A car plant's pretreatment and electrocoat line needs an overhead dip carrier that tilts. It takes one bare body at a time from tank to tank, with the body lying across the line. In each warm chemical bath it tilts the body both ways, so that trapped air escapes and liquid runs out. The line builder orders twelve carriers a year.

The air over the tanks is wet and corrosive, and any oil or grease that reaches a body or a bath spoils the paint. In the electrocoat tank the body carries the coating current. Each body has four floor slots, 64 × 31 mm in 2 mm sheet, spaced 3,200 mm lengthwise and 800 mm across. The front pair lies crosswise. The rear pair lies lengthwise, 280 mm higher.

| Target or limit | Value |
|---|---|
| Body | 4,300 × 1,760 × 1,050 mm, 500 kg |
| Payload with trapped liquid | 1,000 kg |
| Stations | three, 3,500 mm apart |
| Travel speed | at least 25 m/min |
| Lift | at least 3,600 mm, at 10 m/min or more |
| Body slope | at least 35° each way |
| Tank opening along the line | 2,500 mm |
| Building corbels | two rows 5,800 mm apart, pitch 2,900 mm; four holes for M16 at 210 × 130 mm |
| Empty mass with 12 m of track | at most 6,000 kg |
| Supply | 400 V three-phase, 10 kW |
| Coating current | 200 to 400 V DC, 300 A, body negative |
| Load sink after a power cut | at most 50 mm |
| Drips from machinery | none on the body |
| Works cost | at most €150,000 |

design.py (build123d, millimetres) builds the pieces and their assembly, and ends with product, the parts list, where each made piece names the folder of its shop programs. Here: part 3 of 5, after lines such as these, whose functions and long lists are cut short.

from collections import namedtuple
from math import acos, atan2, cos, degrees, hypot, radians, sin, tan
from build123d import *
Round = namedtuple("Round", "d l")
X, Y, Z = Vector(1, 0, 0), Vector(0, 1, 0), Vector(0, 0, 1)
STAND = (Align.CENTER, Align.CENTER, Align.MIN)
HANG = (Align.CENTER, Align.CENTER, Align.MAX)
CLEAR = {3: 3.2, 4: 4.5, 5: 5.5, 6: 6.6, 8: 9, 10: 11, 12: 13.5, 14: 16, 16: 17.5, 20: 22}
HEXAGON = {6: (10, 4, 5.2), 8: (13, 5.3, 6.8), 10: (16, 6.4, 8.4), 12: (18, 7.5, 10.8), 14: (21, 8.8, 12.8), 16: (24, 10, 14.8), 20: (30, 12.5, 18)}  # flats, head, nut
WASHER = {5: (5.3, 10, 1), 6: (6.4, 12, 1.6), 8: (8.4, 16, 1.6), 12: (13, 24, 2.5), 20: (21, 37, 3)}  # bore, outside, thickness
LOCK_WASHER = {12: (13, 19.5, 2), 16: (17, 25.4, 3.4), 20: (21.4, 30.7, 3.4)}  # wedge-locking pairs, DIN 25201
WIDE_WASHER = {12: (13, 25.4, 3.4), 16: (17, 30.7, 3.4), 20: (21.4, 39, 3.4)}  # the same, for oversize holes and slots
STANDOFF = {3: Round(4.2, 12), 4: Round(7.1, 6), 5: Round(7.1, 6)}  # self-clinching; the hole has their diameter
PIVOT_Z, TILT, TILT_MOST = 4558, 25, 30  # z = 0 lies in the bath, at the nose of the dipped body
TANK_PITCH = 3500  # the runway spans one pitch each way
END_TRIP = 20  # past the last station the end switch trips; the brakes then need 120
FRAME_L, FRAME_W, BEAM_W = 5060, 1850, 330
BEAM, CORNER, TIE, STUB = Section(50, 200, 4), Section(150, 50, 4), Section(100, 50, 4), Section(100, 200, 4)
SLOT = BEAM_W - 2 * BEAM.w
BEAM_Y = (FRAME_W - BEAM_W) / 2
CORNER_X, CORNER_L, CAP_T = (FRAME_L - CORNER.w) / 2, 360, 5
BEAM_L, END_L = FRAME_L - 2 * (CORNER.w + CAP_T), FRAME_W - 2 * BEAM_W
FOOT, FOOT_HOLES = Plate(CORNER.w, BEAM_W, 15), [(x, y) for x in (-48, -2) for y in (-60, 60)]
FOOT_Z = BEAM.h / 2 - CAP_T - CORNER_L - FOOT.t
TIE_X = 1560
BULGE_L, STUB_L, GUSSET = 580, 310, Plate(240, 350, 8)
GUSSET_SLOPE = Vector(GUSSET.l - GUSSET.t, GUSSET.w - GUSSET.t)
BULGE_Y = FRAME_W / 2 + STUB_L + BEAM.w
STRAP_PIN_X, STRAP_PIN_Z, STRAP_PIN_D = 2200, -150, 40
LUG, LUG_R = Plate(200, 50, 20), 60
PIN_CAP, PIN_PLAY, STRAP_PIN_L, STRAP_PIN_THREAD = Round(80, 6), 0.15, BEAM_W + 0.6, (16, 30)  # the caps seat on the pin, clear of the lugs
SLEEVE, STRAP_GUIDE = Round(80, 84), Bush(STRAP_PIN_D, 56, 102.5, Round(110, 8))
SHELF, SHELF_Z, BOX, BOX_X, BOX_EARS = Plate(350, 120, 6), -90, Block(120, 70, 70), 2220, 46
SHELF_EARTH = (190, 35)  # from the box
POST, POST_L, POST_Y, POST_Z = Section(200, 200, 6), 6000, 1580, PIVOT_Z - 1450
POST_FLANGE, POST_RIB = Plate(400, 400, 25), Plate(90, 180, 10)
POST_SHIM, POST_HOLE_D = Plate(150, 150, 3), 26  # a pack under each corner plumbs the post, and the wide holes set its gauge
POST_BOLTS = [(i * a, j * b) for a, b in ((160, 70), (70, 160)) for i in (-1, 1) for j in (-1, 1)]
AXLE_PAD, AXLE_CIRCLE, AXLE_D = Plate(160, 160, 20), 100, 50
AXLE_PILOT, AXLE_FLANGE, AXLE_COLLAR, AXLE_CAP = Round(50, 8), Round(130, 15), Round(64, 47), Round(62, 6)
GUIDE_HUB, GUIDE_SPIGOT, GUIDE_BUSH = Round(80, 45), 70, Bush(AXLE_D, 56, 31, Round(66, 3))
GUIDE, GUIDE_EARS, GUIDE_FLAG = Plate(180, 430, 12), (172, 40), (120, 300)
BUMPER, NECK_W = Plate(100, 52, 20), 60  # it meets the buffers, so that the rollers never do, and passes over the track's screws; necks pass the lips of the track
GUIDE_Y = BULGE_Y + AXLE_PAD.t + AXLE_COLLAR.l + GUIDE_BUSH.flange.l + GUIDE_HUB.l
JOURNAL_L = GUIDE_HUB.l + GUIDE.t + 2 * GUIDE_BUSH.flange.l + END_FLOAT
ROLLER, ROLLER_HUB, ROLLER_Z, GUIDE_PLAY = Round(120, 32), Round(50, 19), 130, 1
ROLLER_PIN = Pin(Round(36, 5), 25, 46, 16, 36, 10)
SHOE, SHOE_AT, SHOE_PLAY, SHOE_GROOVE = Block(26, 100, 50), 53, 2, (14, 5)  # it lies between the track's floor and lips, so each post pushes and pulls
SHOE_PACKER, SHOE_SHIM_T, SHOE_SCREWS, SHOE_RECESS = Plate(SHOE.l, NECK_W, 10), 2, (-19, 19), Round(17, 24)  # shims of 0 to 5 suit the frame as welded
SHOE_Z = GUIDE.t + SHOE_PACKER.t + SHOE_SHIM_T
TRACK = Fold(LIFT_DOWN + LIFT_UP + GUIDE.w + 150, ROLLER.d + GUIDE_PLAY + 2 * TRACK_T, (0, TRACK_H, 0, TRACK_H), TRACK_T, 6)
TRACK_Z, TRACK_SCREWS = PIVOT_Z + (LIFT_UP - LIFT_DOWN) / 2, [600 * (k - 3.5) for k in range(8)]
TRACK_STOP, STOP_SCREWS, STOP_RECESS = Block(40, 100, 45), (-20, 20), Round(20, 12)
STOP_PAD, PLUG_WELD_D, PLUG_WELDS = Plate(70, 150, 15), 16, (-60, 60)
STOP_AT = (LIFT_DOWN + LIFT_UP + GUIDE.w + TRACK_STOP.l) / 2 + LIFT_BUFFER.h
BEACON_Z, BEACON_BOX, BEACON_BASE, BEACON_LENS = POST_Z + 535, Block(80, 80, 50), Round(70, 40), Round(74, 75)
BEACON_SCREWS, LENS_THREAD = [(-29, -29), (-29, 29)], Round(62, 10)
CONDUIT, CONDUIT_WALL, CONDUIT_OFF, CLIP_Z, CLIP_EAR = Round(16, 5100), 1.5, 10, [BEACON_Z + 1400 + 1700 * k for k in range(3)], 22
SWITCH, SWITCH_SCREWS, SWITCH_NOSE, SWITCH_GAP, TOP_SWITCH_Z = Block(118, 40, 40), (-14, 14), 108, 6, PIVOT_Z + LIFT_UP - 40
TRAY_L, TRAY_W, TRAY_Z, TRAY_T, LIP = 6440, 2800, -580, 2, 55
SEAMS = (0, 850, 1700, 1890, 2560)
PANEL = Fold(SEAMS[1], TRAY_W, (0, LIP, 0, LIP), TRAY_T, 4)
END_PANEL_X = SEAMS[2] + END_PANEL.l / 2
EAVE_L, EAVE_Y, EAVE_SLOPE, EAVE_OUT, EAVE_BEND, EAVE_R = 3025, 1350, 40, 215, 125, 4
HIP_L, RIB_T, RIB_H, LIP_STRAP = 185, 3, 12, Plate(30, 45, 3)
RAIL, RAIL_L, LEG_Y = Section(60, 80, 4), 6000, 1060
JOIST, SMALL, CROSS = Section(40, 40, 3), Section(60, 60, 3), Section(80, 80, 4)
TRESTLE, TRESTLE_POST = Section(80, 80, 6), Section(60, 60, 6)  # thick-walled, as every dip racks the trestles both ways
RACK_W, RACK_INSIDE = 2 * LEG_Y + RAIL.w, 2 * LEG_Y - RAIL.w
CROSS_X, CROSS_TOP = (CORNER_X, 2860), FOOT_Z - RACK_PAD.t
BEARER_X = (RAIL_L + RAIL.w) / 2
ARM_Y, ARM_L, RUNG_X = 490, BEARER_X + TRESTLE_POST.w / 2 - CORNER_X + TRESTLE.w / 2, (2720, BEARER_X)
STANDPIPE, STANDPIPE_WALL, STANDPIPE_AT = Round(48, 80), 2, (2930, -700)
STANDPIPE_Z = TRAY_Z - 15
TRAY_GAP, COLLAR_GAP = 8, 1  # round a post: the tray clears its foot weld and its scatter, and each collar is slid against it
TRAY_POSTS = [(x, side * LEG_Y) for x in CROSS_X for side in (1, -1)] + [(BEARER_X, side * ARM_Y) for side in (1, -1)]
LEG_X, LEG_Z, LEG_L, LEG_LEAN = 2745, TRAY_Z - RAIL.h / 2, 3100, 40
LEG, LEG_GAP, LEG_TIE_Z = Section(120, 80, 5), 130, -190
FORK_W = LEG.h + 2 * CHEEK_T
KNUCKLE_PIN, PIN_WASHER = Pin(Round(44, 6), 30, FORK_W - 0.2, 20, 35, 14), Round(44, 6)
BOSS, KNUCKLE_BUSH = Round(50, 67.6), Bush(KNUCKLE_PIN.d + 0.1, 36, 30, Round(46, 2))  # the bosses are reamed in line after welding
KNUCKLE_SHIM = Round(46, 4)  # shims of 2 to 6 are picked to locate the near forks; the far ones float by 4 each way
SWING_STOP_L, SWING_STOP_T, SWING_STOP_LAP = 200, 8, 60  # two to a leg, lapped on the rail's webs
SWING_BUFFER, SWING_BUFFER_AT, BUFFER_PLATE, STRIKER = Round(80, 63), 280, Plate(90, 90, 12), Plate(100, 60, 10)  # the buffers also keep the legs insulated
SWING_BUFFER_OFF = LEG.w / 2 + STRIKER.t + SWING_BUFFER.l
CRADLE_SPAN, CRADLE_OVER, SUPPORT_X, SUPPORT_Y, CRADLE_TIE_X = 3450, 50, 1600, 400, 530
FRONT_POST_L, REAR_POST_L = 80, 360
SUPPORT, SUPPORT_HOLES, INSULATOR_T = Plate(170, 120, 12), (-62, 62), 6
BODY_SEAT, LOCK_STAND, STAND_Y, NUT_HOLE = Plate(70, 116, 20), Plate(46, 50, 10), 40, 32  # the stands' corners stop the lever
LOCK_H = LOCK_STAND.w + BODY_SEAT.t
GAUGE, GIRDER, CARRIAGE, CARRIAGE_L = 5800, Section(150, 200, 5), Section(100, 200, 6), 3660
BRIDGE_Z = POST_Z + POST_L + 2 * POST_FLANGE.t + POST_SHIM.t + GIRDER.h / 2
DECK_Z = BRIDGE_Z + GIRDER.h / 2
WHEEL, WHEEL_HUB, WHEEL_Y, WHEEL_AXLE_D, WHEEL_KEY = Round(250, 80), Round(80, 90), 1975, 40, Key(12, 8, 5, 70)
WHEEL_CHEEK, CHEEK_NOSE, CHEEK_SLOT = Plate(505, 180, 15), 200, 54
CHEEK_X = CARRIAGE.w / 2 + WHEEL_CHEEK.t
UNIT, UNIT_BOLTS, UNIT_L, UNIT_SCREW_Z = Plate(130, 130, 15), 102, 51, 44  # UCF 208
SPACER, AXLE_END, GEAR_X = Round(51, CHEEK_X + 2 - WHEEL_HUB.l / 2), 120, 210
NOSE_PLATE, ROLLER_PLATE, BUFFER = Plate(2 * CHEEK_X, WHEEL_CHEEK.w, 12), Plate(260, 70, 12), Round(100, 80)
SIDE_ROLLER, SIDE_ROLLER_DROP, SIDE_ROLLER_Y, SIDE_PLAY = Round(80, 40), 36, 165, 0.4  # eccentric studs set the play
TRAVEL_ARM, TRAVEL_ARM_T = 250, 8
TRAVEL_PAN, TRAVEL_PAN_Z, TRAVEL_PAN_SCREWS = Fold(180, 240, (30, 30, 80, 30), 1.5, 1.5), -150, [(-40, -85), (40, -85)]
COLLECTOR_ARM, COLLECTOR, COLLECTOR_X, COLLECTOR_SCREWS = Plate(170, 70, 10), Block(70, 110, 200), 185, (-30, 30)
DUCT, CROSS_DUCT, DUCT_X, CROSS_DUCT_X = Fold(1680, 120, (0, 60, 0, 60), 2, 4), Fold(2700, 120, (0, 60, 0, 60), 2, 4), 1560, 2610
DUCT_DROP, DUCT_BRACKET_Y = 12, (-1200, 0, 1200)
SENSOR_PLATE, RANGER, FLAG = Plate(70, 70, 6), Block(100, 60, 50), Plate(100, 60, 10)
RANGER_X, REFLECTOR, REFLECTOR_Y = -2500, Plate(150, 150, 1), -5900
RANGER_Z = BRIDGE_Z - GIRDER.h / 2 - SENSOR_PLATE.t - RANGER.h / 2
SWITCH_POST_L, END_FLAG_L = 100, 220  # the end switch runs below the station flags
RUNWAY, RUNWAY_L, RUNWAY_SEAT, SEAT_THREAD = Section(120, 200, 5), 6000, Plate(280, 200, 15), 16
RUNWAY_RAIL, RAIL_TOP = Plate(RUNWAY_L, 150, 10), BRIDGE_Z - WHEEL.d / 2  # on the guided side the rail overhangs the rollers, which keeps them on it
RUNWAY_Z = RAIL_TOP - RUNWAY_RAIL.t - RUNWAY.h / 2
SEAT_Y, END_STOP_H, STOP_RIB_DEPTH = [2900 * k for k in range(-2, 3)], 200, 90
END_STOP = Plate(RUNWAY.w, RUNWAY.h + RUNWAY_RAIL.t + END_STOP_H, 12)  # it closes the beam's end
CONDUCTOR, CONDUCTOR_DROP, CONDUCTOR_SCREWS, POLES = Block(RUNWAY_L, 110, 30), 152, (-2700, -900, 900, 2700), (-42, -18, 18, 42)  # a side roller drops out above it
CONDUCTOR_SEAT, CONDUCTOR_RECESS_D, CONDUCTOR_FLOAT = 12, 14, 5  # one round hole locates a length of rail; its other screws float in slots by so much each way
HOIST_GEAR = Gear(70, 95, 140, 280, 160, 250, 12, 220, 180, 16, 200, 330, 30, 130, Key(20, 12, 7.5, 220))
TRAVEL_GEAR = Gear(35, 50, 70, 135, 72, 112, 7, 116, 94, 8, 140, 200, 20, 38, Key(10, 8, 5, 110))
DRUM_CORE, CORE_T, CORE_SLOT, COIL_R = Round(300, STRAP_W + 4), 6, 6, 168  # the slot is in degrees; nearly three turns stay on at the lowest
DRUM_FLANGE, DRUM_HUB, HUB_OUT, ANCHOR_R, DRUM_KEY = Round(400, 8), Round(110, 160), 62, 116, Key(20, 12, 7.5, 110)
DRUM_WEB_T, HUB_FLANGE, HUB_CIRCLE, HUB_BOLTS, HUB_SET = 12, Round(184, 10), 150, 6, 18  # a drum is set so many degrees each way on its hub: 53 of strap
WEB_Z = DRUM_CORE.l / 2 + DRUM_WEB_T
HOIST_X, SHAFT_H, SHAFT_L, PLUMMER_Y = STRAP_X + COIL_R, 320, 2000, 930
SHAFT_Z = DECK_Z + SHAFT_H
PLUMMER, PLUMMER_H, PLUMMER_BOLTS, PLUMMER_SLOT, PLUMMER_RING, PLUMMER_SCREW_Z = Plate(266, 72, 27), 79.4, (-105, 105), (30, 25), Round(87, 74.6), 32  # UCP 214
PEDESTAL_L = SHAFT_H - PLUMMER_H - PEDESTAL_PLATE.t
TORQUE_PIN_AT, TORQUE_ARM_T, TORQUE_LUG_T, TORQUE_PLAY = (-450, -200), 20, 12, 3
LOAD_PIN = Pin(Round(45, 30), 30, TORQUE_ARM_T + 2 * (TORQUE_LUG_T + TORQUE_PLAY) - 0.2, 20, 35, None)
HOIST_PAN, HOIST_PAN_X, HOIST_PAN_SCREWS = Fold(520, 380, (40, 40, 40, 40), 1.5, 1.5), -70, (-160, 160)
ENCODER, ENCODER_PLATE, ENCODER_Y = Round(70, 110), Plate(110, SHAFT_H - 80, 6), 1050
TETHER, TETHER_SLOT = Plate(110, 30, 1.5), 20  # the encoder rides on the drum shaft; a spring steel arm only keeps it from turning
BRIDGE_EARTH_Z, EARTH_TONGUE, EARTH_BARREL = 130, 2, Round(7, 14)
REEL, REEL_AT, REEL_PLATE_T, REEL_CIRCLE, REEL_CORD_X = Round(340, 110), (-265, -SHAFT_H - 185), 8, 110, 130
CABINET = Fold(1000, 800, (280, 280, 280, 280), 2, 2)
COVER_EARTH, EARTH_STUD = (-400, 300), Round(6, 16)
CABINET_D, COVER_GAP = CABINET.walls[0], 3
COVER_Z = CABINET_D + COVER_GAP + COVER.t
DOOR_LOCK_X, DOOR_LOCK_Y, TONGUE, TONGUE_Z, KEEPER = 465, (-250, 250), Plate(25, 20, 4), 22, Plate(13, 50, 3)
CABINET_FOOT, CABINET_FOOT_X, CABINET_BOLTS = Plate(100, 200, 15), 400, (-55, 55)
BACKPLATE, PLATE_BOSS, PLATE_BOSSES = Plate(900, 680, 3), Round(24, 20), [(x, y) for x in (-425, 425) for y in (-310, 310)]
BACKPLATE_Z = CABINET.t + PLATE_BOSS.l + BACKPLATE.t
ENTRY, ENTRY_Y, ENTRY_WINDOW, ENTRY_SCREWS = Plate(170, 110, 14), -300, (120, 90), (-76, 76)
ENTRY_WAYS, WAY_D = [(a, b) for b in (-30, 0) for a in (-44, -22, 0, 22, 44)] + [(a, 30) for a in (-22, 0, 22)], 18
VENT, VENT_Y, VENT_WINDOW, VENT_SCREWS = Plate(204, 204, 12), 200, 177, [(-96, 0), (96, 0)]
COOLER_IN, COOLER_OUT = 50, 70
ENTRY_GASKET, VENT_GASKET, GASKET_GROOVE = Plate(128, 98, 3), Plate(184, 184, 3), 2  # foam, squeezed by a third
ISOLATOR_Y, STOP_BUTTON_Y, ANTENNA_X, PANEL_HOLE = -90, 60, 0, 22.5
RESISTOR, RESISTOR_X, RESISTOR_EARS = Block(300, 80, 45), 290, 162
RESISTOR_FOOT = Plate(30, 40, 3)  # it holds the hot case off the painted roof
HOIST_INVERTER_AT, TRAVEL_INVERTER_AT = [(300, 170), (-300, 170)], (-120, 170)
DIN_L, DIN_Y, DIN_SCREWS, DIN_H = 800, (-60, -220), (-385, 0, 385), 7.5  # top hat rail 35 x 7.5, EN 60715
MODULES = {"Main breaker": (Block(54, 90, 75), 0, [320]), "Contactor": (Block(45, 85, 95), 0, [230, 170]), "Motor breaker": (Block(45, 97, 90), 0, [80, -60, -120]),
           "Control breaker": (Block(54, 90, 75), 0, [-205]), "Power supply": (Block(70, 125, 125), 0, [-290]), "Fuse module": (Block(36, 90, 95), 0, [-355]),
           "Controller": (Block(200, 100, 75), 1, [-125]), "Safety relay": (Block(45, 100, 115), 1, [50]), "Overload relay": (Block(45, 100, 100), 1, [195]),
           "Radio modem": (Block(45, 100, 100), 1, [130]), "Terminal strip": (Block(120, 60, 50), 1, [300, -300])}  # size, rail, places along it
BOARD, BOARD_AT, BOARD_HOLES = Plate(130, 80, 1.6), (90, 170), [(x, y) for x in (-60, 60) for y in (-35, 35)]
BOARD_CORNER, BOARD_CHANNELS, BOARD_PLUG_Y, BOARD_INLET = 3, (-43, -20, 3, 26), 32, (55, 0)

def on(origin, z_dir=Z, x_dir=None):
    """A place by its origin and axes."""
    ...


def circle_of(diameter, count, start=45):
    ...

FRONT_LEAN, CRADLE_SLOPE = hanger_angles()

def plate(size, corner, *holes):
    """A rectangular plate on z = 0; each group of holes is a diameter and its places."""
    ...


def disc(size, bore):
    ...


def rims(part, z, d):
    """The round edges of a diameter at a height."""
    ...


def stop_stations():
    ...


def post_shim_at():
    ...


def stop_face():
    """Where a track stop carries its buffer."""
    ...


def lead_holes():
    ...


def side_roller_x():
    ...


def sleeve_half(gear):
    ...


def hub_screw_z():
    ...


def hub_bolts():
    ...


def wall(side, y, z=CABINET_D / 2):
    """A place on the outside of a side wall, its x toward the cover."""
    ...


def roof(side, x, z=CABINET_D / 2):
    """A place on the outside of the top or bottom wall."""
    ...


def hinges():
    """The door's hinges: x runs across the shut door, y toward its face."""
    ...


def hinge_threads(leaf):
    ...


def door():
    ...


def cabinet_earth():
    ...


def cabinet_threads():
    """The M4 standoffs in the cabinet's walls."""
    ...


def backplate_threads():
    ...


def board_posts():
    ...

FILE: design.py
def make_module(name):
    """A device that clips on the top hat rail, whose back lies on z = 0."""
    size = MODULES[name][0]
    with BuildPart() as part:
        with Locations(Z * 2):
            Box(size.l, size.w, size.h - 2, align=STAND)
        with Locations(*[(0, side * size.w / 2, size.h) for side in (-1, 1)]):  # terminal ledges
            Box(size.l, size.w / 2, 24, mode=Mode.SUBTRACT)
        Box(size.l, 35, DIN_H, align=STAND, mode=Mode.SUBTRACT)
        with Locations(*[(0, side * 17.5, DIN_H - 1) for side in (-1, 1)]):  # the clip's lips
            Box(size.l, 1.2, 3, align=HANG)
    return part.part


def make_interface_board():
    return plate(BOARD, BOARD_CORNER, (CLEAR[3], BOARD_HOLES))


def make_gasket(size):
    """A square bead in the groove of a plate that lies on z = 0."""
    with BuildPart() as part:
        with BuildSketch(Plane.XY.offset(GASKET_GROOVE)):
            Rectangle(size.l, size.w)
            Rectangle(size.l - 2 * size.t, size.w - 2 * size.t, mode=Mode.SUBTRACT)
        extrude(amount=-size.t)
    return part.part


def make_entry_plate():
    with BuildPart() as part:
        add(plate(ENTRY, 8, (WAY_D, ENTRY_WAYS), (CLEAR[4], [(a, 0) for a in ENTRY_SCREWS])))
        add(make_gasket(ENTRY_GASKET), mode=Mode.SUBTRACT)
    return part.part


def make_way_plug():
    with BuildPart() as part:
        Cylinder(WAY_D / 2 + 2, 2, align=STAND)
        Cylinder(WAY_D / 2 + 0.2, ENTRY.t - 2, align=HANG)
    return part.part


def make_cabinet_cooler():
    """Two fans, one inside and one outside, blow through the two halves of a closed heat exchanger; the tunnel's air stays out."""
    side = VENT_WINDOW - 1
    with BuildPart() as part:
        add(plate(VENT, 8, (CLEAR[4], VENT_SCREWS)))
        add(make_gasket(VENT_GASKET), mode=Mode.SUBTRACT)
        Box(side, side, COOLER_IN, align=HANG)
        Box(side, side, COOLER_OUT, align=STAND)
        with Locations(on(Z * COOLER_OUT), on(Z * -COOLER_IN, -Z, X)):
            with GridLocations(0, 13, 1, 12):
                Box(side - 14, 8, COOLER_IN - 10, align=HANG, mode=Mode.SUBTRACT)
    return part.part


def make_brake_resistor():
    with BuildPart() as part:
        Box(2 * RESISTOR_EARS + 20, RESISTOR_FOOT.w, RESISTOR_FOOT.t, align=STAND)
        Box(RESISTOR.l, RESISTOR_FOOT.w, RESISTOR_FOOT.l, align=STAND)
        Box(RESISTOR.l - 2 * RESISTOR_FOOT.t, RESISTOR_FOOT.w, RESISTOR_FOOT.l, align=STAND, mode=Mode.SUBTRACT)
        with Locations(Z * RESISTOR_FOOT.l):
            Box(*RESISTOR, align=STAND)
        with Locations(Z * (RESISTOR_FOOT.l + RESISTOR.h)):
            with GridLocations(0, 12, 1, 6):
                Box(RESISTOR.l, 6, 10, align=HANG, mode=Mode.SUBTRACT)
        with GridLocations(2 * RESISTOR_EARS, 0, 2, 1):
            Hole(CLEAR[4] / 2)
    return part.part


def make_panel_device(head, stem=35):
    """A head on z = 0 and an M22 stem that passes the wall (IEC 60947-5-1, 22.5 hole)."""
    # The sealing ring under the head is left off, as under the isolator's handle
    with BuildPart() as part:
        Cylinder(22 / 2, stem, align=HANG)
        Cylinder(15, 12, align=STAND)
        with Locations(Z * 12):
            Cylinder(head.d / 2, head.l, align=STAND)
        fillet(rims(part, 12 + head.l, head.d), min(head.d, head.l) / 3)
    return part.part


def make_isolator():
    """The switch lies behind the wall, its M22 bush stands through it."""
    with BuildPart() as part:
        Box(60, 60, 70, align=HANG)
        Cylinder(22 / 2, CABINET.t + 12, align=STAND)
    return part.part


def make_isolator_handle():
    with BuildPart() as part:
        Cylinder(32, 16, align=STAND)
        Box(60, 14, 36, align=STAND)
        Hole(22 / 2, 14)
    return part.part


def make_panel_nut():
    with BuildPart() as part:
        with BuildSketch():
            RegularPolygon(15, 6, major_radius=False)
            Circle(22 / 2, mode=Mode.SUBTRACT)
        extrude(amount=8)
    return part.part


# ---- Fasteners


def make_bolt(thread, length):
    flats, head, _ = HEXAGON[thread]
    with BuildPart() as part:
        with BuildSketch():
            RegularPolygon(flats / 2, 6, major_radius=False)
        extrude(amount=head)
        Cylinder(thread / 2, length, align=HANG)
    return part.part


def make_cap_screw(thread, length):
    head = {4: 7, 5: 8.5, 6: 10, 8: 13, 12: 18}[thread]
    with BuildPart() as part:
        Cylinder(head / 2, thread, align=STAND)
        Cylinder(thread / 2, length, align=HANG)
        with BuildSketch(Plane.XY.offset(thread)):
            RegularPolygon(0.4 * thread, 6, major_radius=False)
        extrude(amount=-0.55 * thread, mode=Mode.SUBTRACT)
    return part.part


def make_button_screw(thread, length):
    head, height = {3: (5.7, 1.65), 5: (9.5, 2.75), 6: (10.5, 3.3), 8: (14, 4.4)}[thread]
    with BuildPart() as part:
        Cylinder(head / 2, height, align=STAND)
        fillet(rims(part, height, head), 0.8 * height)
        Cylinder(thread / 2, length, align=HANG)
        with BuildSketch(Plane.XY.offset(height)):
            RegularPolygon(0.3 * thread, 6, major_radius=False)
        extrude(amount=-0.6 * height, mode=Mode.SUBTRACT)
    return part.part


def make_set_screw(thread, length):
    with BuildPart() as part:
        Cylinder(thread / 2, length, align=HANG)
        with BuildSketch():
            RegularPolygon(thread / 4, 6, major_radius=False)
        extrude(amount=-0.4 * length, mode=Mode.SUBTRACT)
    return part.part


def make_lock_nut(thread):
    flats, _, height = HEXAGON[thread]
    with BuildPart() as part:
        with BuildSketch():
            RegularPolygon(flats / 2, 6, major_radius=False)
        extrude(amount=height)
        Cylinder(0.47 * flats, height + 0.3 * thread, align=STAND)
        Hole(thread / 2)
    return part.part


def make_washer(thread, sizes=WASHER):
    bore, d, thickness = sizes[thread]
    return disc(Round(d, thickness), bore)


def make_earth_stud():
    with BuildPart() as part:
        Cylinder(EARTH_STUD.d / 2, EARTH_STUD.l, align=STAND)
    return part.part


def make_standoff(thread):
    return disc(STANDOFF[thread], thread)


# ---- Where the copies stand

BOTH = (1, -1)
FLIP = Rot(180, 0, 0)
FRAME = Pos(0, 0, PIVOT_Z) * Rot(0, -TILT, 0)
HALVES = [Rot(0, 0, 0), Rot(0, 0, 180)]  # the carrier is the same after half a turn
FRAME_HALVES = [FRAME * half for half in HALVES]
BEAMS = [half * Pos(Y * (side * (SLOT + BEAM.w) / 2 - BEAM_Y)) for half in FRAME_HALVES for side in BOTH]
BEAM_ENDS = [half * Pos(0, side * BEAM_Y, 0) for half in FRAME_HALVES for side in BOTH]
STRAP_PINS = [end * on((STRAP_PIN_X, 0, STRAP_PIN_Z), -Y, X) for end in BEAM_ENDS]
AXLES = [half * on((0, -BULGE_Y - AXLE_PAD.t, 0), -Y, X) for half in FRAME_HALVES]
GUIDES = [half * on((0, -GUIDE_Y, PIVOT_Z), -Y, X) for half in HALVES]
POSTS = [half * on((0, -POST_Y, POST_Z + POST_L / 2), Y, Z) for half in HALVES]
TRACKS = [post * Pos(TRACK_Z - POST_Z - POST_L / 2, 0, POST.h / 2) for post in POSTS]
POST_SIDES = [post * on((-POST_Z - POST_L / 2, side * POST.w / 2, 0), Y * side, X) for post in POSTS for side in BOTH]  # x counts up from z = 0
LEGS = [FRAME * Pos(-LEG_X, 0, LEG_Z) * Rot(0, -FRONT_LEAN, 0), FRAME * Pos(LEG_X, 0, LEG_Z) * Rot(0, LEG_LEAN, 0)]
CRADLE = LEGS[1] * Pos(0, 0, -LEG_L) * Rot(0, -LEG_LEAN - CRADLE_SLOPE, 0) * Pos(-CRADLE_SPAN / 2, 0, 0)
KNUCKLES = [legs * on((0, side * LEG_Y, z), Y * side, X) for legs in LEGS for z in (0, -LEG_L) for side in BOTH]
BOSSES = ([FRAME * on((end * LEG_X, side * LEG_Y, LEG_Z), Y * side, X) for end in BOTH for side in BOTH]
          + [CRADLE * on((end * CRADLE_SPAN / 2, side * LEG_Y, 0), Y * side, X) for end in BOTH for side in BOTH])
SUPPORTS = [CRADLE * on((x, side * SUPPORT_Y, CROSS.h / 2 + length), Z, Y * side) for x, length in ((-SUPPORT_X, FRONT_POST_L), (SUPPORT_X, REAR_POST_L)) for side in BOTH]  # x outward
CONTACTS = [support * Pos(0, 0, 2 * SUPPORT.t + INSULATOR_T) for support in SUPPORTS]
SEATS = [contact * Pos(Z * LOCK_H) for contact in CONTACTS]
LOCKS = [seat * Rot(0, 0, 90 * (k < 2)) for k, seat in enumerate(SEATS)]  # x along the cross bar
SWING_BUFFERS = [half * Pos(LEG_X, side * LEG_Y, LEG_Z) * Rot(0, LEG_LEAN, 0) * on((-SWING_BUFFER_OFF, 0, -SWING_BUFFER_AT), X, Z) for half in FRAME_HALVES for side in BOTH]
LEG_TUBES = [legs * on((0, side * LEG_Y, -LEG_L / 2), -Y * side, Z) for legs in LEGS for side in BOTH]
SHOES = [guide * on((0, end * SHOE_AT, SHOE_Z), Z, Y) for guide in GUIDES for end in BOTH]
TRACK_STOPS = [track * on((end * STOP_AT, 0, TRACK.t), Z, -X * end) for end in BOTH for track in TRACKS]
WHEEL_AT = [(side, end) for end in BOTH for side in BOTH]  # the two driven ones first
WHEELS = [on((side * GAUGE / 2, end * WHEEL_Y, BRIDGE_Z), X * side, -Z) for side, end in WHEEL_AT]
NOSES = [on((side * GAUGE / 2, end * WHEEL_Y, BRIDGE_Z), X * end, Y * end) for side, end in WHEEL_AT]  # x toward the buffer, y up
UNITS = [wheel * on(Z * face * CHEEK_X, Z * face, -X) for wheel in WHEELS for face in BOTH]
ROLLER_PLATES = [Pos(side * GAUGE / 2, end * (WHEEL_Y + SIDE_ROLLER_Y), BRIDGE_Z - WHEEL_CHEEK.w / 2 - ROLLER_PLATE.t) for side, end in WHEEL_AT]
SIDE_ROLLERS = [at * Pos(side * side_roller_x(), 0) for at in ROLLER_PLATES[::2] for side in BOTH]
TRAVEL_GEARS = [on((side * (GAUGE / 2 + GEAR_X), WHEEL_Y, BRIDGE_Z), -X, -Z) for side in BOTH]
GEAR_FACES = [on((side * (GAUGE / 2 + GEAR_X - TRAVEL_GEAR.face), WHEEL_Y, BRIDGE_Z), X * side, Y * side) for side in BOTH]  # z outward, y up
COLLECTORS = [half * on((GAUGE / 2 + COLLECTOR_X, -COLLECTOR_ARM.t, RAIL_TOP - CONDUCTOR_DROP), -Y, X) for half in HALVES]
CONDUCTORS = [half * on(((GAUGE + RUNWAY.w) / 2, end * RUNWAY_L / 2, RAIL_TOP - CONDUCTOR_DROP), X, Y) for half in HALVES for end in BOTH]
END_STOPS = [on((side * GAUGE / 2, end * RUNWAY_L, RAIL_TOP), X * end, Y * end) for side, end in WHEEL_AT]
SENSORS = [on((-(GAUGE - RUNWAY_RAIL.w) / 2 + FLAG.t + SWITCH_GAP + SWITCH_NOSE, -POST_Y, BRIDGE_Z - GIRDER.h / 2), -Z, -X), on((RANGER_X, -POST_Y, BRIDGE_Z - GIRDER.h / 2), -Z, -Y),
           on((-(GAUGE - RUNWAY.w) / 2 + JOIST.w + SWITCH_GAP + SWITCH_NOSE, POST_Y, BRIDGE_Z - GIRDER.h / 2 - SWITCH_POST_L), -Z, -X)]  # stations, distance, ends
TOP_SWITCHES = [side * Pos(TOP_SWITCH_Z, GUIDE_Y + GUIDE.t + SWITCH_GAP + SWITCH_NOSE - POST_Y) * Rot(0, 0, -90) for side in POST_SIDES[::2]]
HOISTS = [half * on((HOIST_X, 0, SHAFT_Z), -Y, X) for half in HALVES]  # right, then left; x outward, y up
DRUMS = [hoist * on(Z * -side * BEAM_Y, Z * side, X) for hoist in HOISTS for side in BOTH]
PLUMMERS = [hoist * on(Z * side * PLUMMER_Y, Z * side, X * side) for hoist in HOISTS for side in BOTH]
TORQUE_ARMS = [hoist * on(Z * -(HOIST_GEAR.face + TORQUE_ARM_T), -Z, X) for hoist in HOISTS]  # on their outer face
LOAD_PINS = [hoist * Pos(TORQUE_PIN_AT) * on(Z * -(HOIST_GEAR.face + TORQUE_ARM_T + TORQUE_PLAY + TORQUE_LUG_T), -Z, X) for hoist in HOISTS]
ENCODERS = [hoist * Pos(0, 0, ENCODER_Y + ENCODER_PLATE.t) for hoist in HOISTS]
REELS = [hoist * Pos(REEL_AT) for hoist in HOISTS]
FRAME_BOXES = [half * Pos(BOX_X, 0, SHELF_Z + SHELF.t) for half in FRAME_HALVES]
BACK = on((0, POST_Y + CABINET_D / 2, DECK_Z + CABINET_FOOT.t + CABINET.w / 2), -Y, X)
PANEL_FACE = BACK * Pos(0, 0, BACKPLATE_Z)
INSIDE = Pos(0, 0, -CABINET.t) * FLIP
LID = BACK * door()
HINGES = [BACK * hinge for hinge in hinges()]
ENTRIES = [BACK * wall(1, ENTRY_Y) * Rot(0, 0, 180), BACK * wall(-1, ENTRY_Y)]
DOOR_LOCKS = [BACK * Pos(DOOR_LOCK_X, y, COVER_Z) for y in DOOR_LOCK_Y]
EARTH_STUDS = [BACK * cabinet_earth() * FLIP, LID * Pos(COVER_EARTH) * Rot(0, 0, -90)]
EARTH_POINTS = ([stud * Pos(0, 0, CABINET.t) for stud in EARTH_STUDS] + [encoder * Pos(0, BRIDGE_EARTH_Z - SHAFT_H) for encoder in ENCODERS]
                + [box * Pos(SHELF_EARTH) * Rot(0, 0, 180) for box in FRAME_BOXES])  # cabinet, cover, bridge twice, frame twice
MIRROR = on((RANGER_X, REFLECTOR_Y, RANGER_Z), -Y, X)
SLOPE_UP = Vector(0, sin(radians(EAVE_SLOPE)), cos(radians(EAVE_SLOPE)))
SLOPE_IN = SLOPE_UP.cross(X)
EAVE_FEET = [half * Pos(0, -EAVE_Y, TRAY_Z + TRAY_T) for half in FRAME_HALVES]


def each(places, *steps):
    """Every step taken from every place; a step is a location or a shift."""
    return [place * (step if isinstance(step, Location) else Pos(Vector(step))) for place in places for step in steps]


def lifted(points, z):
    return [(x, y, z) for x, y in points]


def strap_top(k):
    """Where the strap of that pin leaves its drum."""
    return (DRUMS[k] * Pos(-COIL_R, 0, 0)).position


PLACES = {
    # Runway
    "Runway beam": each(HALVES, *[on((GAUGE / 2, end * RUNWAY_L / 2, RUNWAY_Z), Z, Y) for end in BOTH]),
    "Runway rail": each(HALVES, *[on((GAUGE / 2, end * RUNWAY_L / 2, RAIL_TOP - RUNWAY_RAIL.t / 2), Z, Y) for end in BOTH]),
    "Runway seat": each(HALVES, *[(GAUGE / 2, y, RUNWAY_Z - RUNWAY.h / 2 - RUNWAY_SEAT.t) for y in SEAT_Y]),
    "End stop": each(END_STOPS, on(Y * (END_STOP_H - END_STOP.w / 2), X, -Z)),
    "Stop rib": each(END_STOPS, (END_STOP.t, 0, -END_STOP.t / 2)),
    "Station flag": [on((-(GAUGE - RUNWAY_RAIL.w) / 2, k * TANK_PITCH - POST_Y, RAIL_TOP - FLAG.w / 4), X, Y) for k in (-1, 0, 1)],
    "End flag": [on((-(GAUGE - RUNWAY.w - JOIST.w) / 2, POST_Y + end * (TANK_PITCH + END_TRIP + (SWITCH.w + END_FLAG_L) / 2), SENSORS[2].position.Z - SENSOR_PLATE.t - SWITCH.h / 2), Z, Y) for end in BOTH],
    "Reflector plate": [MIRROR],
    "Reflector": [MIRROR * FLIP],
    "Conductor rail": CONDUCTORS,
    "Conductor washer": each(CONDUCTORS, *[(x, 0, CONDUCTOR_SEAT) for x in CONDUCTOR_SCREWS]),
    "Conductor screw": each(CONDUCTORS, *[(x, 0, CONDUCTOR_SEAT + WASHER[6][2]) for x in CONDUCTOR_SCREWS]),
    # Bridge
    "Girder": each(HALVES, (0, -POST_Y, BRIDGE_Z)),
    "End carriage": each(HALVES, on((GAUGE / 2, 0, BRIDGE_Z), Z, Y)),
    "Hoist bearer": each(HALVES, on((HOIST_X, 0, BRIDGE_Z), Z, Y)),
    "Head beam": [on(Z * BRIDGE_Z, Z, Y)],
    "Post seat": each(POSTS, on(X * (POST_L / 2 + POST_FLANGE.t + POST_SHIM.t), X, Y)),

    "Seat rib": each(HALVES, on((POST_RIB.t / 2, -GIRDER.w / 2 - POST_Y, BRIDGE_Z - GIRDER.h / 2), -X, -Y)),
    "Wheel cheek": each(NOSES, Z * CARRIAGE.w / 2, Z * -CHEEK_X),
    "Nose plate": each(NOSES, on(X * CHEEK_NOSE, X, -Z)),
    "Roller plate": ROLLER_PLATES,
    "Torque stud": each(WHEELS[:1], (0, -TRAVEL_ARM, CHEEK_X)) + each(WHEELS[1:2], (0, TRAVEL_ARM, CHEEK_X)),
    "Collector arm": each(HALVES, on((GAUGE / 2, 0, BRIDGE_Z), -Y, X)),
    "Duct bracket": each(HALVES, *[(((GAUGE - CARRIAGE.w + GIRDER.w) / 2 + HOIST_X) / 2, y, DECK_Z - DUCT_DROP - JOIST.h / 2) for y in DUCT_BRACKET_Y]),
    "Duct": each(HALVES, *[(DUCT_X, side * POST_Y, DECK_Z) for side in BOTH]),
    "Cross duct": each(HALVES, on((CROSS_DUCT_X, 0, DECK_Z - DUCT_DROP), Z, Y)),
    "Switch post": each(SENSORS[2:], on(Z * -SWITCH_POST_L / 2, Y, Z)),
    "Sensor plate": SENSORS,
    "Cabinet foot": [Pos(side * CABINET_FOOT_X, POST_Y, DECK_Z) for side in BOTH],
    "Pedestal": each(PLUMMERS, on(Y * (PEDESTAL_L / 2 - SHAFT_H), Z, Y)),
    "Pedestal plate": each(PLUMMERS, on(Y * (PEDESTAL_L - SHAFT_H), Y, X)),
    "Torque lug": each(HOISTS, Z * (TORQUE_PLAY - HOIST_GEAR.face), Z * -(HOIST_GEAR.face + TORQUE_ARM_T + TORQUE_PLAY + TORQUE_LUG_T)),
    "Encoder plate": each(HOISTS, (0, ENCODER_PLATE.w / 2 - SHAFT_H, ENCODER_Y)),
    "Reel plate": each(HOISTS, Z * (REEL.l / 2 + 10)),
    # Travel
    "Wheel": WHEELS,
    "Tyre": WHEELS,
    "Drive axle": WHEELS[:2],
    "Idler axle": WHEELS[2:],
    "Wheel key": WHEELS,
    "Wheel spacer": each(WHEELS, *[on(Z * face * WHEEL_HUB.l / 2, Z * face) for face in BOTH]),
    "Flange bearing": UNITS,
    "Flange bearing ring": UNITS,
    "Ring screw": each(UNITS, on((WHEEL_AXLE_D / 2 + 8 - 0.01, 0, UNIT_SCREW_Z), X)),
    "Bearing bolt": each(UNITS, *lifted(circle_of(UNIT_BOLTS * 2**0.5, 4), UNIT.t)),
    "Buffer": each(NOSES, on(X * (CHEEK_NOSE + NOSE_PLATE.t), X)),
    "Roller stud": SIDE_ROLLERS,
    "Side roller": SIDE_ROLLERS,
    "Stud nut": each(SIDE_ROLLERS, Z * ROLLER_PLATE.t),
    "Travel key": each(WHEELS[:2], Z * GEAR_X),
    **{f"Travel {part}": TRAVEL_GEARS for part in ("gear case", "output", "stator", "rotor", "brake", "cowl")},
    "Travel arm": [on((side * (GAUGE / 2 + GEAR_X - TRAVEL_GEAR.face - TRAVEL_ARM_T / 2) - TRAVEL_ARM_T / 2, WHEEL_Y, BRIDGE_Z), X, Y) for side in BOTH],
    "Travel arm bolt": each(GEAR_FACES, *[Pos(x, y, -TRAVEL_ARM_T) * FLIP for x, y in circle_of(TRAVEL_GEAR.circle, 4)]),
    "Stud bolt": [face * Pos(-side * TRAVEL_ARM, 0) for face, side in zip(GEAR_FACES, BOTH)],
    "Axle washer": each(WHEELS[:2], Z * (GEAR_X + sleeve_half(TRAVEL_GEAR))),
    "Axle lock washer": each(WHEELS[:2], Z * (GEAR_X + sleeve_half(TRAVEL_GEAR) + AXLE_CAP.l)),
    "Axle bolt": each(WHEELS[:2], Z * (GEAR_X + sleeve_half(TRAVEL_GEAR) + AXLE_CAP.l + LOCK_WASHER[12][2])),
    "Travel pan": each(GEAR_FACES, on((0, TRAVEL_PAN_Z, TRAVEL_PAN.l / 2), Y, Z)),
    "Travel pan bolt": each(GEAR_FACES, *lifted(TRAVEL_PAN_SCREWS, TRAVEL_PAN.t)),
    "Collector": COLLECTORS,
    "Collector bolt": each(COLLECTORS, *[Pos(0, y, -COLLECTOR_ARM.t) * FLIP for y in COLLECTOR_SCREWS]),
    "Station switch": each(SENSORS[:1], Z * SENSOR_PLATE.t),
    "Laser ranger": each(SENSORS[1:2], Z * SENSOR_PLATE.t),
    "End switch": each(SENSORS[2:], Z * SENSOR_PLATE.t),
    "Sensor screw": each(SENSORS, *[(0, y, SENSOR_PLATE.t + 11) for y in SWITCH_SCREWS]),
    # Hoists
    "Hoist pan": each(HOISTS, on((HOIST_PAN_X, -SHAFT_H, 0), Y, X)),
    "Sealing washer": each(HOISTS, *[on((0, HOIST_PAN.t - SHAFT_H, z), Y) for z in HOIST_PAN_SCREWS]),
    "Hoist pan screw": each(HOISTS, *[on((0, HOIST_PAN.t + WASHER[5][2] - SHAFT_H, z), Y) for z in HOIST_PAN_SCREWS]),
    "Drum shaft": HOISTS,
    "Hoist key": HOISTS,
    **{f"Hoist {part}": HOISTS for part in ("gear case", "output", "stator", "rotor", "brake", "cowl", "motor encoder")},
    "Torque arm": each(HOISTS, Z * -(HOIST_GEAR.face + TORQUE_ARM_T)),
    "Torque arm bolt": each(TORQUE_ARMS, *circle_of(HOIST_GEAR.circle, 4)),
    "Gear spacer": each(DRUMS, Z * (DRUM_HUB.l - HUB_OUT)),
    "Bearing spacer": each(DRUMS, Pos(Z * -HUB_OUT) * FLIP),
    "Drum key": DRUMS,
    "Drum hub": DRUMS,
    "Hub flange": each(DRUMS, Z * WEB_Z),
    "Drum web": each(DRUMS, Z * DRUM_CORE.l / 2),
    "Drum flange": each(DRUMS, Z * -(DRUM_CORE.l / 2 + DRUM_FLANGE.l)),
    "Drum washer": each(DRUMS, *lifted(hub_bolts(), WEB_Z + HUB_FLANGE.l)),
    "Drum bolt": each(DRUMS, *lifted(hub_bolts(), WEB_Z + HUB_FLANGE.l + WIDE_WASHER[12][2])),
    "Drum core": DRUMS,
    "Hub screw": each(DRUMS, on((0, HOIST_GEAR.bore / 2 + 20, hub_screw_z()), Y)),
    "Strap coil": DRUMS,
    "Anchor pin": each(DRUMS, (ANCHOR_R, 0, WEB_Z)),
    "Anchor washer": each(DRUMS, Pos(ANCHOR_R, 0, -DRUM_CORE.l / 2 - DRUM_FLANGE.l) * FLIP),
    "Anchor nut": each(DRUMS, Pos(ANCHOR_R, 0, -DRUM_CORE.l / 2 - DRUM_FLANGE.l - PIN_WASHER.l) * FLIP),
    "Plummer block": PLUMMERS,
    "Plummer ring": PLUMMERS,
    "Plummer screw": each(PLUMMERS, on((0, HOIST_GEAR.bore / 2 + 12, PLUMMER_SCREW_Z), Y)),
    "Plummer washer": each(PLUMMERS, *[on((x, PLUMMER.t - PLUMMER_H, 0), Y) for x in PLUMMER_BOLTS]),
    "Plummer bolt": each(PLUMMERS, *[on((x, PLUMMER.t - PLUMMER_H + WASHER[20][2], 0), Y) for x in PLUMMER_BOLTS]),
    "Load pin": LOAD_PINS,
    "Load pin washer": each(LOAD_PINS, Pos(0, 0, -LOAD_PIN.grip - 0.2) * FLIP),
    "Load pin nut": each(LOAD_PINS, Pos(0, 0, -LOAD_PIN.grip - 0.2 - PIN_WASHER.l) * FLIP),
    "Drum encoder": ENCODERS,
    "Encoder shaft": ENCODERS,
    "Encoder screw": each(ENCODERS, (0, -TETHER.l, TETHER.t)),
    "Signal reel": REELS[:1],
    "Power reel": REELS[1:],
    "Reel bolt": each(REELS, *lifted(circle_of(REEL_CIRCLE, 4), REEL.l / 2 + 10 + REEL_PLATE_T)),
    # Cabinet
    "Cabinet": [BACK],
    "Plate boss": each([BACK], *lifted(PLATE_BOSSES, CABINET.t)),
    "Lock keeper": each(DOOR_LOCKS, (CABINET.l / 2 - CABINET.t - KEEPER.l / 2 - DOOR_LOCK_X, 0, -TONGUE_Z)),
    "Wall standoff": each(each([BACK], *cabinet_threads(), *hinge_threads(0)), FLIP),
    "Earth stud": EARTH_STUDS,
    "Earth lug": EARTH_POINTS,
    "Earth nut": each(EARTH_POINTS[:2], Z * EARTH_TONGUE),
    "Earth screw": each(EARTH_POINTS[2:], Z * EARTH_TONGUE),
    "Cabinet bolt": [BACK * roof(-1, side * CABINET_FOOT_X, CABINET_D / 2 + a) * INSIDE for side in BOTH for a in CABINET_BOLTS],
    "Backplate": each([PANEL_FACE], Z * -BACKPLATE.t),
    "Backplate bolt": each([PANEL_FACE], *PLATE_BOSSES),
    "Panel standoff": each([PANEL_FACE], *[Pos(at) * FLIP for at in backplate_threads()]),
    "Board standoff": each([PANEL_FACE], *lifted(board_posts(), -BACKPLATE.t)),
    "Interface board": each([PANEL_FACE], (*BOARD_AT, STANDOFF[3].l - BACKPLATE.t)),
    "Board screw": each([PANEL_FACE], *lifted(board_posts(), STANDOFF[3].l - BACKPLATE.t + BOARD.t)),
    "Hoist inverter": each([PANEL_FACE], *HOIST_INVERTER_AT),
    "Travel inverter": each([PANEL_FACE], TRAVEL_INVERTER_AT),
    "Top hat rail": each([PANEL_FACE], *[(0, y) for y in DIN_Y]),
    "Panel screw": each([PANEL_FACE], *lifted(backplate_threads()[:6], 3), *lifted(backplate_threads()[6:], 1)),
    **{name: each([PANEL_FACE], *[(x, DIN_Y[rail]) for x in along]) for name, (_, rail, along) in MODULES.items()},
    "Entry plate": ENTRIES,
    "Way plug": each(ENTRIES[:1], (*ENTRY_WAYS[-1], ENTRY.t)),
    "Cabinet cooler": each([BACK], wall(1, VENT_Y), wall(-1, VENT_Y)),
    "Entry gasket": ENTRIES,
    "Vent gasket": each([BACK], wall(1, VENT_Y), wall(-1, VENT_Y)),
    "Brake resistor": each([BACK], roof(1, RESISTOR_X), roof(1, -RESISTOR_X)),
    "Wall screw": each(each([BACK], *cabinet_threads()[:4]), Z * ENTRY.t) + each(each([BACK], *cabinet_threads()[4:8]), Z * VENT.t),
    "Resistor screw": each(each([BACK], *cabinet_threads()[8:]), Z * 3),
    "Isolator": [BACK * wall(1, ISOLATOR_Y) * Pos(0, 0, -CABINET.t)],
    "Isolator handle": [BACK * wall(1, ISOLATOR_Y)],
    "Stop button": [BACK * wall(1, STOP_BUTTON_Y)],
    "Antenna": [BACK * roof(1, ANTENNA_X)],
    "Panel nut": each([BACK * wall(1, STOP_BUTTON_Y), BACK * roof(1, ANTENNA_X)], INSIDE),
    "Cabinet cover": [LID],
    "Cover seal": each([BACK], Pos(0, 0, CABINET_D + COVER_GAP) * FLIP),
    "Door standoff": each(each([BACK], *hinge_threads(1)), FLIP),
    "Door hinge": HINGES,
    "Hinge leaf": HINGES,
    "Hinge screw": each(each([BACK], *hinge_threads(0), *hinge_threads(1)), Z * 3),
    "Door lock": DOOR_LOCKS,
    "Door lock nut": each(DOOR_LOCKS, INSIDE),
    "Lock knob": DOOR_LOCKS,
    "Lock tongue": each(DOOR_LOCKS, Z * -(TONGUE_Z + TONGUE.t)),
    "Tongue washer": each(DOOR_LOCKS, Pos(Z * -(TONGUE_Z + TONGUE.t)) * FLIP),
    "Tongue screw": each(DOOR_LOCKS, Pos(Z * -(TONGUE_Z + TONGUE.t + WASHER[5][2])) * FLIP),
    # Posts
    "Post": POSTS,
    "Stop pad": each(POSTS, *[(x, 0, POST.h / 2 - POST.wall - STOP_PAD.t) for x in stop_stations()]),
    "Post cap": each(POSTS, on(X * -POST_L / 2, -X, Y)),
    "Post flange": each(POSTS, on(X * POST_L / 2, X, Y)),
    "Post rib": each(POSTS, *[Rot(90 * k, 0, 0) * on((POST_L / 2, POST.w / 2, -POST_RIB.t / 2), Z, Y) for k in range(4)]),
    "Post shim": each(POSTS, *[on(X * (POST_L / 2 + POST_FLANGE.t), X, Y) * Rot(0, 0, 90 * k) * Pos(post_shim_at(), post_shim_at()) for k in range(4)]),
    "Post washer": each(POSTS, *[on((POST_L / 2, y, z), -X) for y, z in POST_BOLTS]),
    "Post bolt": each(POSTS, *[on((POST_L / 2 - WIDE_WASHER[20][2], y, z), -X) for y, z in POST_BOLTS]),
    "Track": TRACKS,
    "Track screw": each(TRACKS, *[(x, 0, TRACK.t) for x in TRACK_SCREWS]),
    "Track stop": TRACK_STOPS,
    "Lift buffer": each(TRACK_STOPS, stop_face()),
    "Stop screw": each(TRACK_STOPS, *[(0, y, TRACK_STOP.h - STOP_RECESS.l) for y in STOP_SCREWS]),
    "Conduit": each(POST_SIDES, on((BEACON_Z + BEACON_BOX.l / 2 - 12, 0, CONDUIT_OFF), X, Z)),
    "Conduit clip": each(POST_SIDES, *[X * z for z in CLIP_Z]),
    "Clip screw": each(POST_SIDES, *[(z, CLIP_EAR, 3) for z in CLIP_Z]),
    "Beacon box": each(POST_SIDES, X * BEACON_Z),
    "Beacon screw": each(POST_SIDES, *[(BEACON_Z + x, y, 10) for x, y in BEACON_SCREWS]),
    "Beacon base": each(POST_SIDES, (BEACON_Z, 0, BEACON_BOX.h)),
    "Beacon lens": each(POST_SIDES, (BEACON_Z, 0, BEACON_BOX.h + BEACON_BASE.l)),
    "Top switch": TOP_SWITCHES,
    "Switch screw": each(TOP_SWITCHES, *[(0, y, 11) for y in SWITCH_SCREWS]),
    # Guide carriages
    "Guide plate": GUIDES,
    "Guide bumper": each(GUIDES, *[on((0, end * (GUIDE.w / 2 - BUMPER.t), GUIDE.t), Y * end, -X * end) for end in BOTH]),
    "Guide hub": each(GUIDES, FLIP),
    "Guide bush": each(GUIDES, Pos(0, 0, -GUIDE_HUB.l) * FLIP, Z * GUIDE.t),
    "Guide roller": each(GUIDES, *[(0, end * ROLLER_Z, GUIDE.t + 0.25) for end in BOTH]),
    "Roller pin": each(GUIDES, *[(0, end * ROLLER_Z, GUIDE.t + ROLLER_PIN.grip) for end in BOTH]),
    "Roller nut": each(GUIDES, *[Pos(0, end * ROLLER_Z) * FLIP for end in BOTH]),
    "Shoe packer": each(SHOES, Z * -(SHOE_PACKER.t + SHOE_SHIM_T)),
    "Shoe shim": each(SHOES, Z * -SHOE_SHIM_T),
    "Guide shoe": SHOES,
    "Shoe washer": each(SHOES, *[(0, y, SHOE.h - SHOE_RECESS.l) for y in SHOE_SCREWS]),
    "Shoe screw": each(SHOES, *[(0, y, SHOE.h - SHOE_RECESS.l + WASHER[8][2]) for y in SHOE_SCREWS]),
    # Lifting frame
    "Beam": BEAMS,
    "Beam tie": each(FRAME_HALVES, *[on((end * x, -BEAM_Y, side * (BEAM.h - TIE.h) / 2), Z, Y) for x, side in ((TIE_X, 1), ((BULGE_L - STUB.w) / 2, -1)) for end in BOTH]),
    "Corner bracket": each(BEAM_ENDS, *[on((CORNER_X, side * (SLOT + BEAM.w) / 2, FOOT_Z + FOOT.t + CORNER_L / 2), Y, Z) for side in BOTH]),
    "Corner cap": each(BEAM_ENDS, *[(CORNER_X, side * (SLOT + BEAM.w) / 2, BEAM.h / 2 - CAP_T) for side in BOTH]),
    "Foot plate": each(BEAM_ENDS, (CORNER_X, 0, FOOT_Z)),
    "End spacer": each(BEAM_ENDS, on(X * (FRAME_L - BEAM.w) / 2, Z, Y)),
    "End member": each(FRAME_HALVES, on(X * (FRAME_L - BEAM.w) / 2, Z, Y)),
    "Strap lug": each(STRAP_PINS, Z * (BEAM_W / 2 - LUG.t), Z * -BEAM_W / 2),
    "Bulge stub": each(FRAME_HALVES, *[on((end * (BULGE_L - STUB.w) / 2, -(FRAME_W + STUB_L) / 2, 0), Z, Y) for end in BOTH]),
    "Bulge face": each(FRAME_HALVES, Y * (BEAM.w / 2 - BULGE_Y)),
    "End cap": each(BEAMS, *[on(X * end * BEAM_L / 2, X * end, Y) for end in BOTH])
    + each(FRAME_HALVES, *[on((end * (BULGE_L / 2 - CAP_T), BEAM.w / 2 - BULGE_Y, 0), X * end, Y) for end in BOTH]),
    "Bulge gusset": each(FRAME_HALVES, *[on((end * BULGE_L / 2, -FRAME_W / 2, level * (BEAM.h / 2 - 1.5 * GUSSET.t) + end * GUSSET.t / 2), -Z * end, X * end) for level in BOTH for end in BOTH]),
    "Bulge web": each(FRAME_HALVES, *[on((end * (BULGE_L + GUSSET.l + GUSSET.t) / 2, -(FRAME_W + GUSSET.w + GUSSET.t) / 2, 0), (-end * GUSSET_SLOPE.Y, GUSSET_SLOPE.X, 0),
                                         (end * GUSSET_SLOPE.X, GUSSET_SLOPE.Y, 0)) for end in BOTH]),
    "Axle pad": each(AXLES, Z * -AXLE_PAD.t),
    "Shelf": each(FRAME_HALVES, (FRAME_L / 2 - BEAM.w - SHELF.l / 2, 0, SHELF_Z)),
    "Stub axle": AXLES,
    "Stub axle bolt": each(AXLES, *lifted(circle_of(AXLE_CIRCLE, 4), AXLE_FLANGE.l)),
    "Axle cap": each(AXLES, Z * (AXLE_COLLAR.l + JOURNAL_L)),
    "Axle cap washer": each(AXLES, Z * (AXLE_COLLAR.l + JOURNAL_L + AXLE_CAP.l)),
    "Axle cap bolt": each(AXLES, Z * (AXLE_COLLAR.l + JOURNAL_L + AXLE_CAP.l + LOCK_WASHER[12][2])),
    "Strap eye": [on(pin.position, -Y, (strap_top(k) - pin.position).cross(-Y)) for k, pin in enumerate(STRAP_PINS)],
    "Strap sleeve": STRAP_PINS,
    "Strap guide": each(STRAP_PINS, *[on(Z * side * (SLEEVE.l / 2 + STRAP_GUIDE.flange.l), -Z * side, X) for side in BOTH]),
    "Strap pin": STRAP_PINS,
    "Pin cap": each(STRAP_PINS, *[on(Z * side * STRAP_PIN_L / 2, Z * side) for side in BOTH]),
    "Pin cap washer": each(STRAP_PINS, *[on(Z * side * (STRAP_PIN_L / 2 + PIN_CAP.l), Z * side) for side in BOTH]),
    "Pin cap bolt": each(STRAP_PINS, *[on(Z * side * (STRAP_PIN_L / 2 + PIN_CAP.l + LOCK_WASHER[16][2]), Z * side) for side in BOTH]),
    "Inclinometer": FRAME_BOXES[:1],
    "Terminal box": FRAME_BOXES[1:],
    "Box bolt": each(FRAME_BOXES, *[(0, side * BOX_EARS, 4) for side in BOTH]),
    # Load bar and tray
    "Rack rail": each(FRAME_HALVES, (0, -LEG_Y, LEG_Z)),
    "Rack bearer": each(FRAME_HALVES, on((BEARER_X, 0, LEG_Z), Z, Y)),
    "Joist": each([FRAME], *[on((k * PANEL.l, 0, TRAY_Z - JOIST.h / 2), Z, Y) for k in range(-2, 3)]),
    "Knuckle boss": BOSSES,
    "Knuckle bush": each(BOSSES[:4], *[on(Z * side * BOSS.l / 2, Z * side) for side in BOTH]),
    "Foot bush": each(BOSSES[4:], *[on(Z * side * BOSS.l / 2, Z * side) for side in BOTH]),
    "Swing stop": each(FRAME_HALVES, *[on((LEG_X, side * LEG_Y + y, LEG_Z), -Y, -X) for side in BOTH for y in (RAIL.w / 2 + SWING_STOP_T, -RAIL.w / 2)]),
    "Buffer plate": each(SWING_BUFFERS, Z * -BUFFER_PLATE.t),
    "Swing buffer": SWING_BUFFERS,
    "Trestle post": each(FRAME_HALVES, *[on((x, side * LEG_Y, (TRAY_Z + CROSS_TOP - TRESTLE.h) / 2), Y, Z) for x in CROSS_X for side in BOTH]),
    "Arm post": each(FRAME_HALVES, *[on((BEARER_X, side * ARM_Y, (TRAY_Z + CROSS_TOP) / 2), Y, Z) for side in BOTH]),
    "Tray panel": each([FRAME], *[((k - 1.5) * PANEL.l, 0, TRAY_Z) for k in range(4)]),
    "Tray end": each(FRAME_HALVES, (END_PANEL_X, 0, TRAY_Z)),
    "Standpipe": each(FRAME_HALVES, (*STANDPIPE_AT, STANDPIPE_Z)),
    "Blind plug": each(FRAME_HALVES[:1], (*STANDPIPE_AT, STANDPIPE_Z + STANDPIPE.l)),
    "Lead grommet": each(FRAME_HALVES[1:], (*STANDPIPE_AT, STANDPIPE_Z + STANDPIPE.l)),
    "Tray collar": each(FRAME_HALVES, *[(x + COLLAR_GAP, y + COLLAR_GAP, TRAY_Z + TRAY_T) for x, y in TRAY_POSTS]),
    "Pipe collar": each(FRAME_HALVES, (*STANDPIPE_AT, TRAY_Z + TRAY_T)),
    "Eave": each(EAVE_FEET, *[on(X * end * EAVE_L / 2 - SLOPE_IN * TRAY_T, SLOPE_IN, -X) for end in BOTH]),
    "Eave cap": each(EAVE_FEET, *[on(X * (end * (EAVE_L - TRAY_T) - TRAY_T / 2), X, Y) for end in BOTH]),
    "Eave hip": each(EAVE_FEET, on(X * EAVE_L, -SLOPE_IN, X), on(X * -EAVE_L - SLOPE_IN * TRAY_T, SLOPE_IN, -X)),
    "Tray rib": each(EAVE_FEET, *[on(X * (x - RIB_T / 2), X, Y) for x in sorted({end * x for x in SEAMS for end in BOTH})]),
    "Lip strap": each(FRAME_HALVES, *[on((x, -TRAY_W / 2, TRAY_Z + LIP - LIP_STRAP.w / 2), -Y, X) for x in sorted({end * x for x in SEAMS for end in BOTH})]),
    "Trestle beam": each(FRAME_HALVES, *[on((x, 0, CROSS_TOP - TRESTLE.h / 2), Z, Y) for x in CROSS_X]),
    "Landing arm": each(FRAME_HALVES, *[(CORNER_X + (ARM_L - TRESTLE.w) / 2, side * ARM_Y, CROSS_TOP + TRESTLE.h / 2) for side in BOTH]),
    "Rung": each(FRAME_HALVES, *[on((x, 0, CROSS_TOP + TRESTLE.h / 2), Z, Y) for x in RUNG_X]),
    "Tube cap": each(FRAME_HALVES, *[on((x, side * RACK_W / 2, CROSS_TOP - TRESTLE.h / 2), Y * side, X) for x in CROSS_X for side in BOTH],
                     *[on((CORNER_X + ARM_L - TRESTLE.w / 2, side * ARM_Y, CROSS_TOP + TRESTLE.h / 2), X, Y) for side in BOTH]),
    "Rack pad": each(BEAM_ENDS, (CORNER_X, 0, CROSS_TOP)),
    "Pad washer": each(BEAM_ENDS, *[(CORNER_X + x, y, FOOT_Z + FOOT.t) for x, y in FOOT_HOLES]),
    "Pad bolt": each(BEAM_ENDS, *[(CORNER_X + x, y, FOOT_Z + FOOT.t + WIDE_WASHER[16][2]) for x, y in FOOT_HOLES]),
    # Hanger and cradle
    "Leg": LEG_TUBES,
    "Leg grommet": each(LEG_TUBES[:1], *lead_holes()),
    "Striker": [legs * on((inward * LEG.w / 2, side * LEG_Y, -SWING_BUFFER_AT), X * inward, Z) for legs, inward in zip(LEGS, BOTH) for side in BOTH],
    "Knuckle cheek": each(LEGS, *[on(Y * (side * LEG_Y + y), -Y, X) for side in BOTH for y in (FORK_W / 2, -LEG.h / 2)]),
    "Foot cheek": each(LEGS, *[on((0, side * LEG_Y + y, -LEG_L), -Y, X) for side in BOTH for y in (FORK_W / 2, -LEG.h / 2)]),
    "Leg tie": each(LEGS, on(Z * LEG_TIE_Z, Z, Y)),
    "Knuckle shim": each(KNUCKLES[1::2], *[on(Z * side * (LEG.h / 2 - KNUCKLE_SHIM.l), Z * side, X) for side in BOTH]),
    "Knuckle pin": each(KNUCKLES, Z * FORK_W / 2),
    "Pin washer": each(KNUCKLES, Pos(0, 0, -FORK_W / 2) * FLIP),
    "Knuckle nut": each(KNUCKLES, Pos(0, 0, -FORK_W / 2 - PIN_WASHER.l) * FLIP),
    "Cradle rail": each([CRADLE * half for half in HALVES], Y * -LEG_Y),
    "Cradle beam": each([CRADLE], *[on(X * end * SUPPORT_X, Z, Y) for end in (-1, 1)]),
    "Cradle tie": each([CRADLE], *[on(X * end * CRADLE_TIE_X, Z, Y) for end in BOTH]),
    "Front support": each(SUPPORTS[:2], on(Z * -FRONT_POST_L / 2, Y, Z)),
    "Rear support": each(SUPPORTS[2:], on(Z * -REAR_POST_L / 2, Y, Z)),
    "Support cap": SUPPORTS,
    "Insulator": each(SUPPORTS, Z * SUPPORT.t),
    "Contact plate": each(CONTACTS, Z * -SUPPORT.t),
    "Lock stand": each(CONTACTS, *[on((0, side * STAND_Y, LOCK_STAND.w / 2), Y * side, X) for side in BOTH]),
    "Clamp seat": each(SEATS, Z * -BODY_SEAT.t),
    "Lock bush": each(SEATS, Pos(Z * -BODY_SEAT.t) * FLIP),
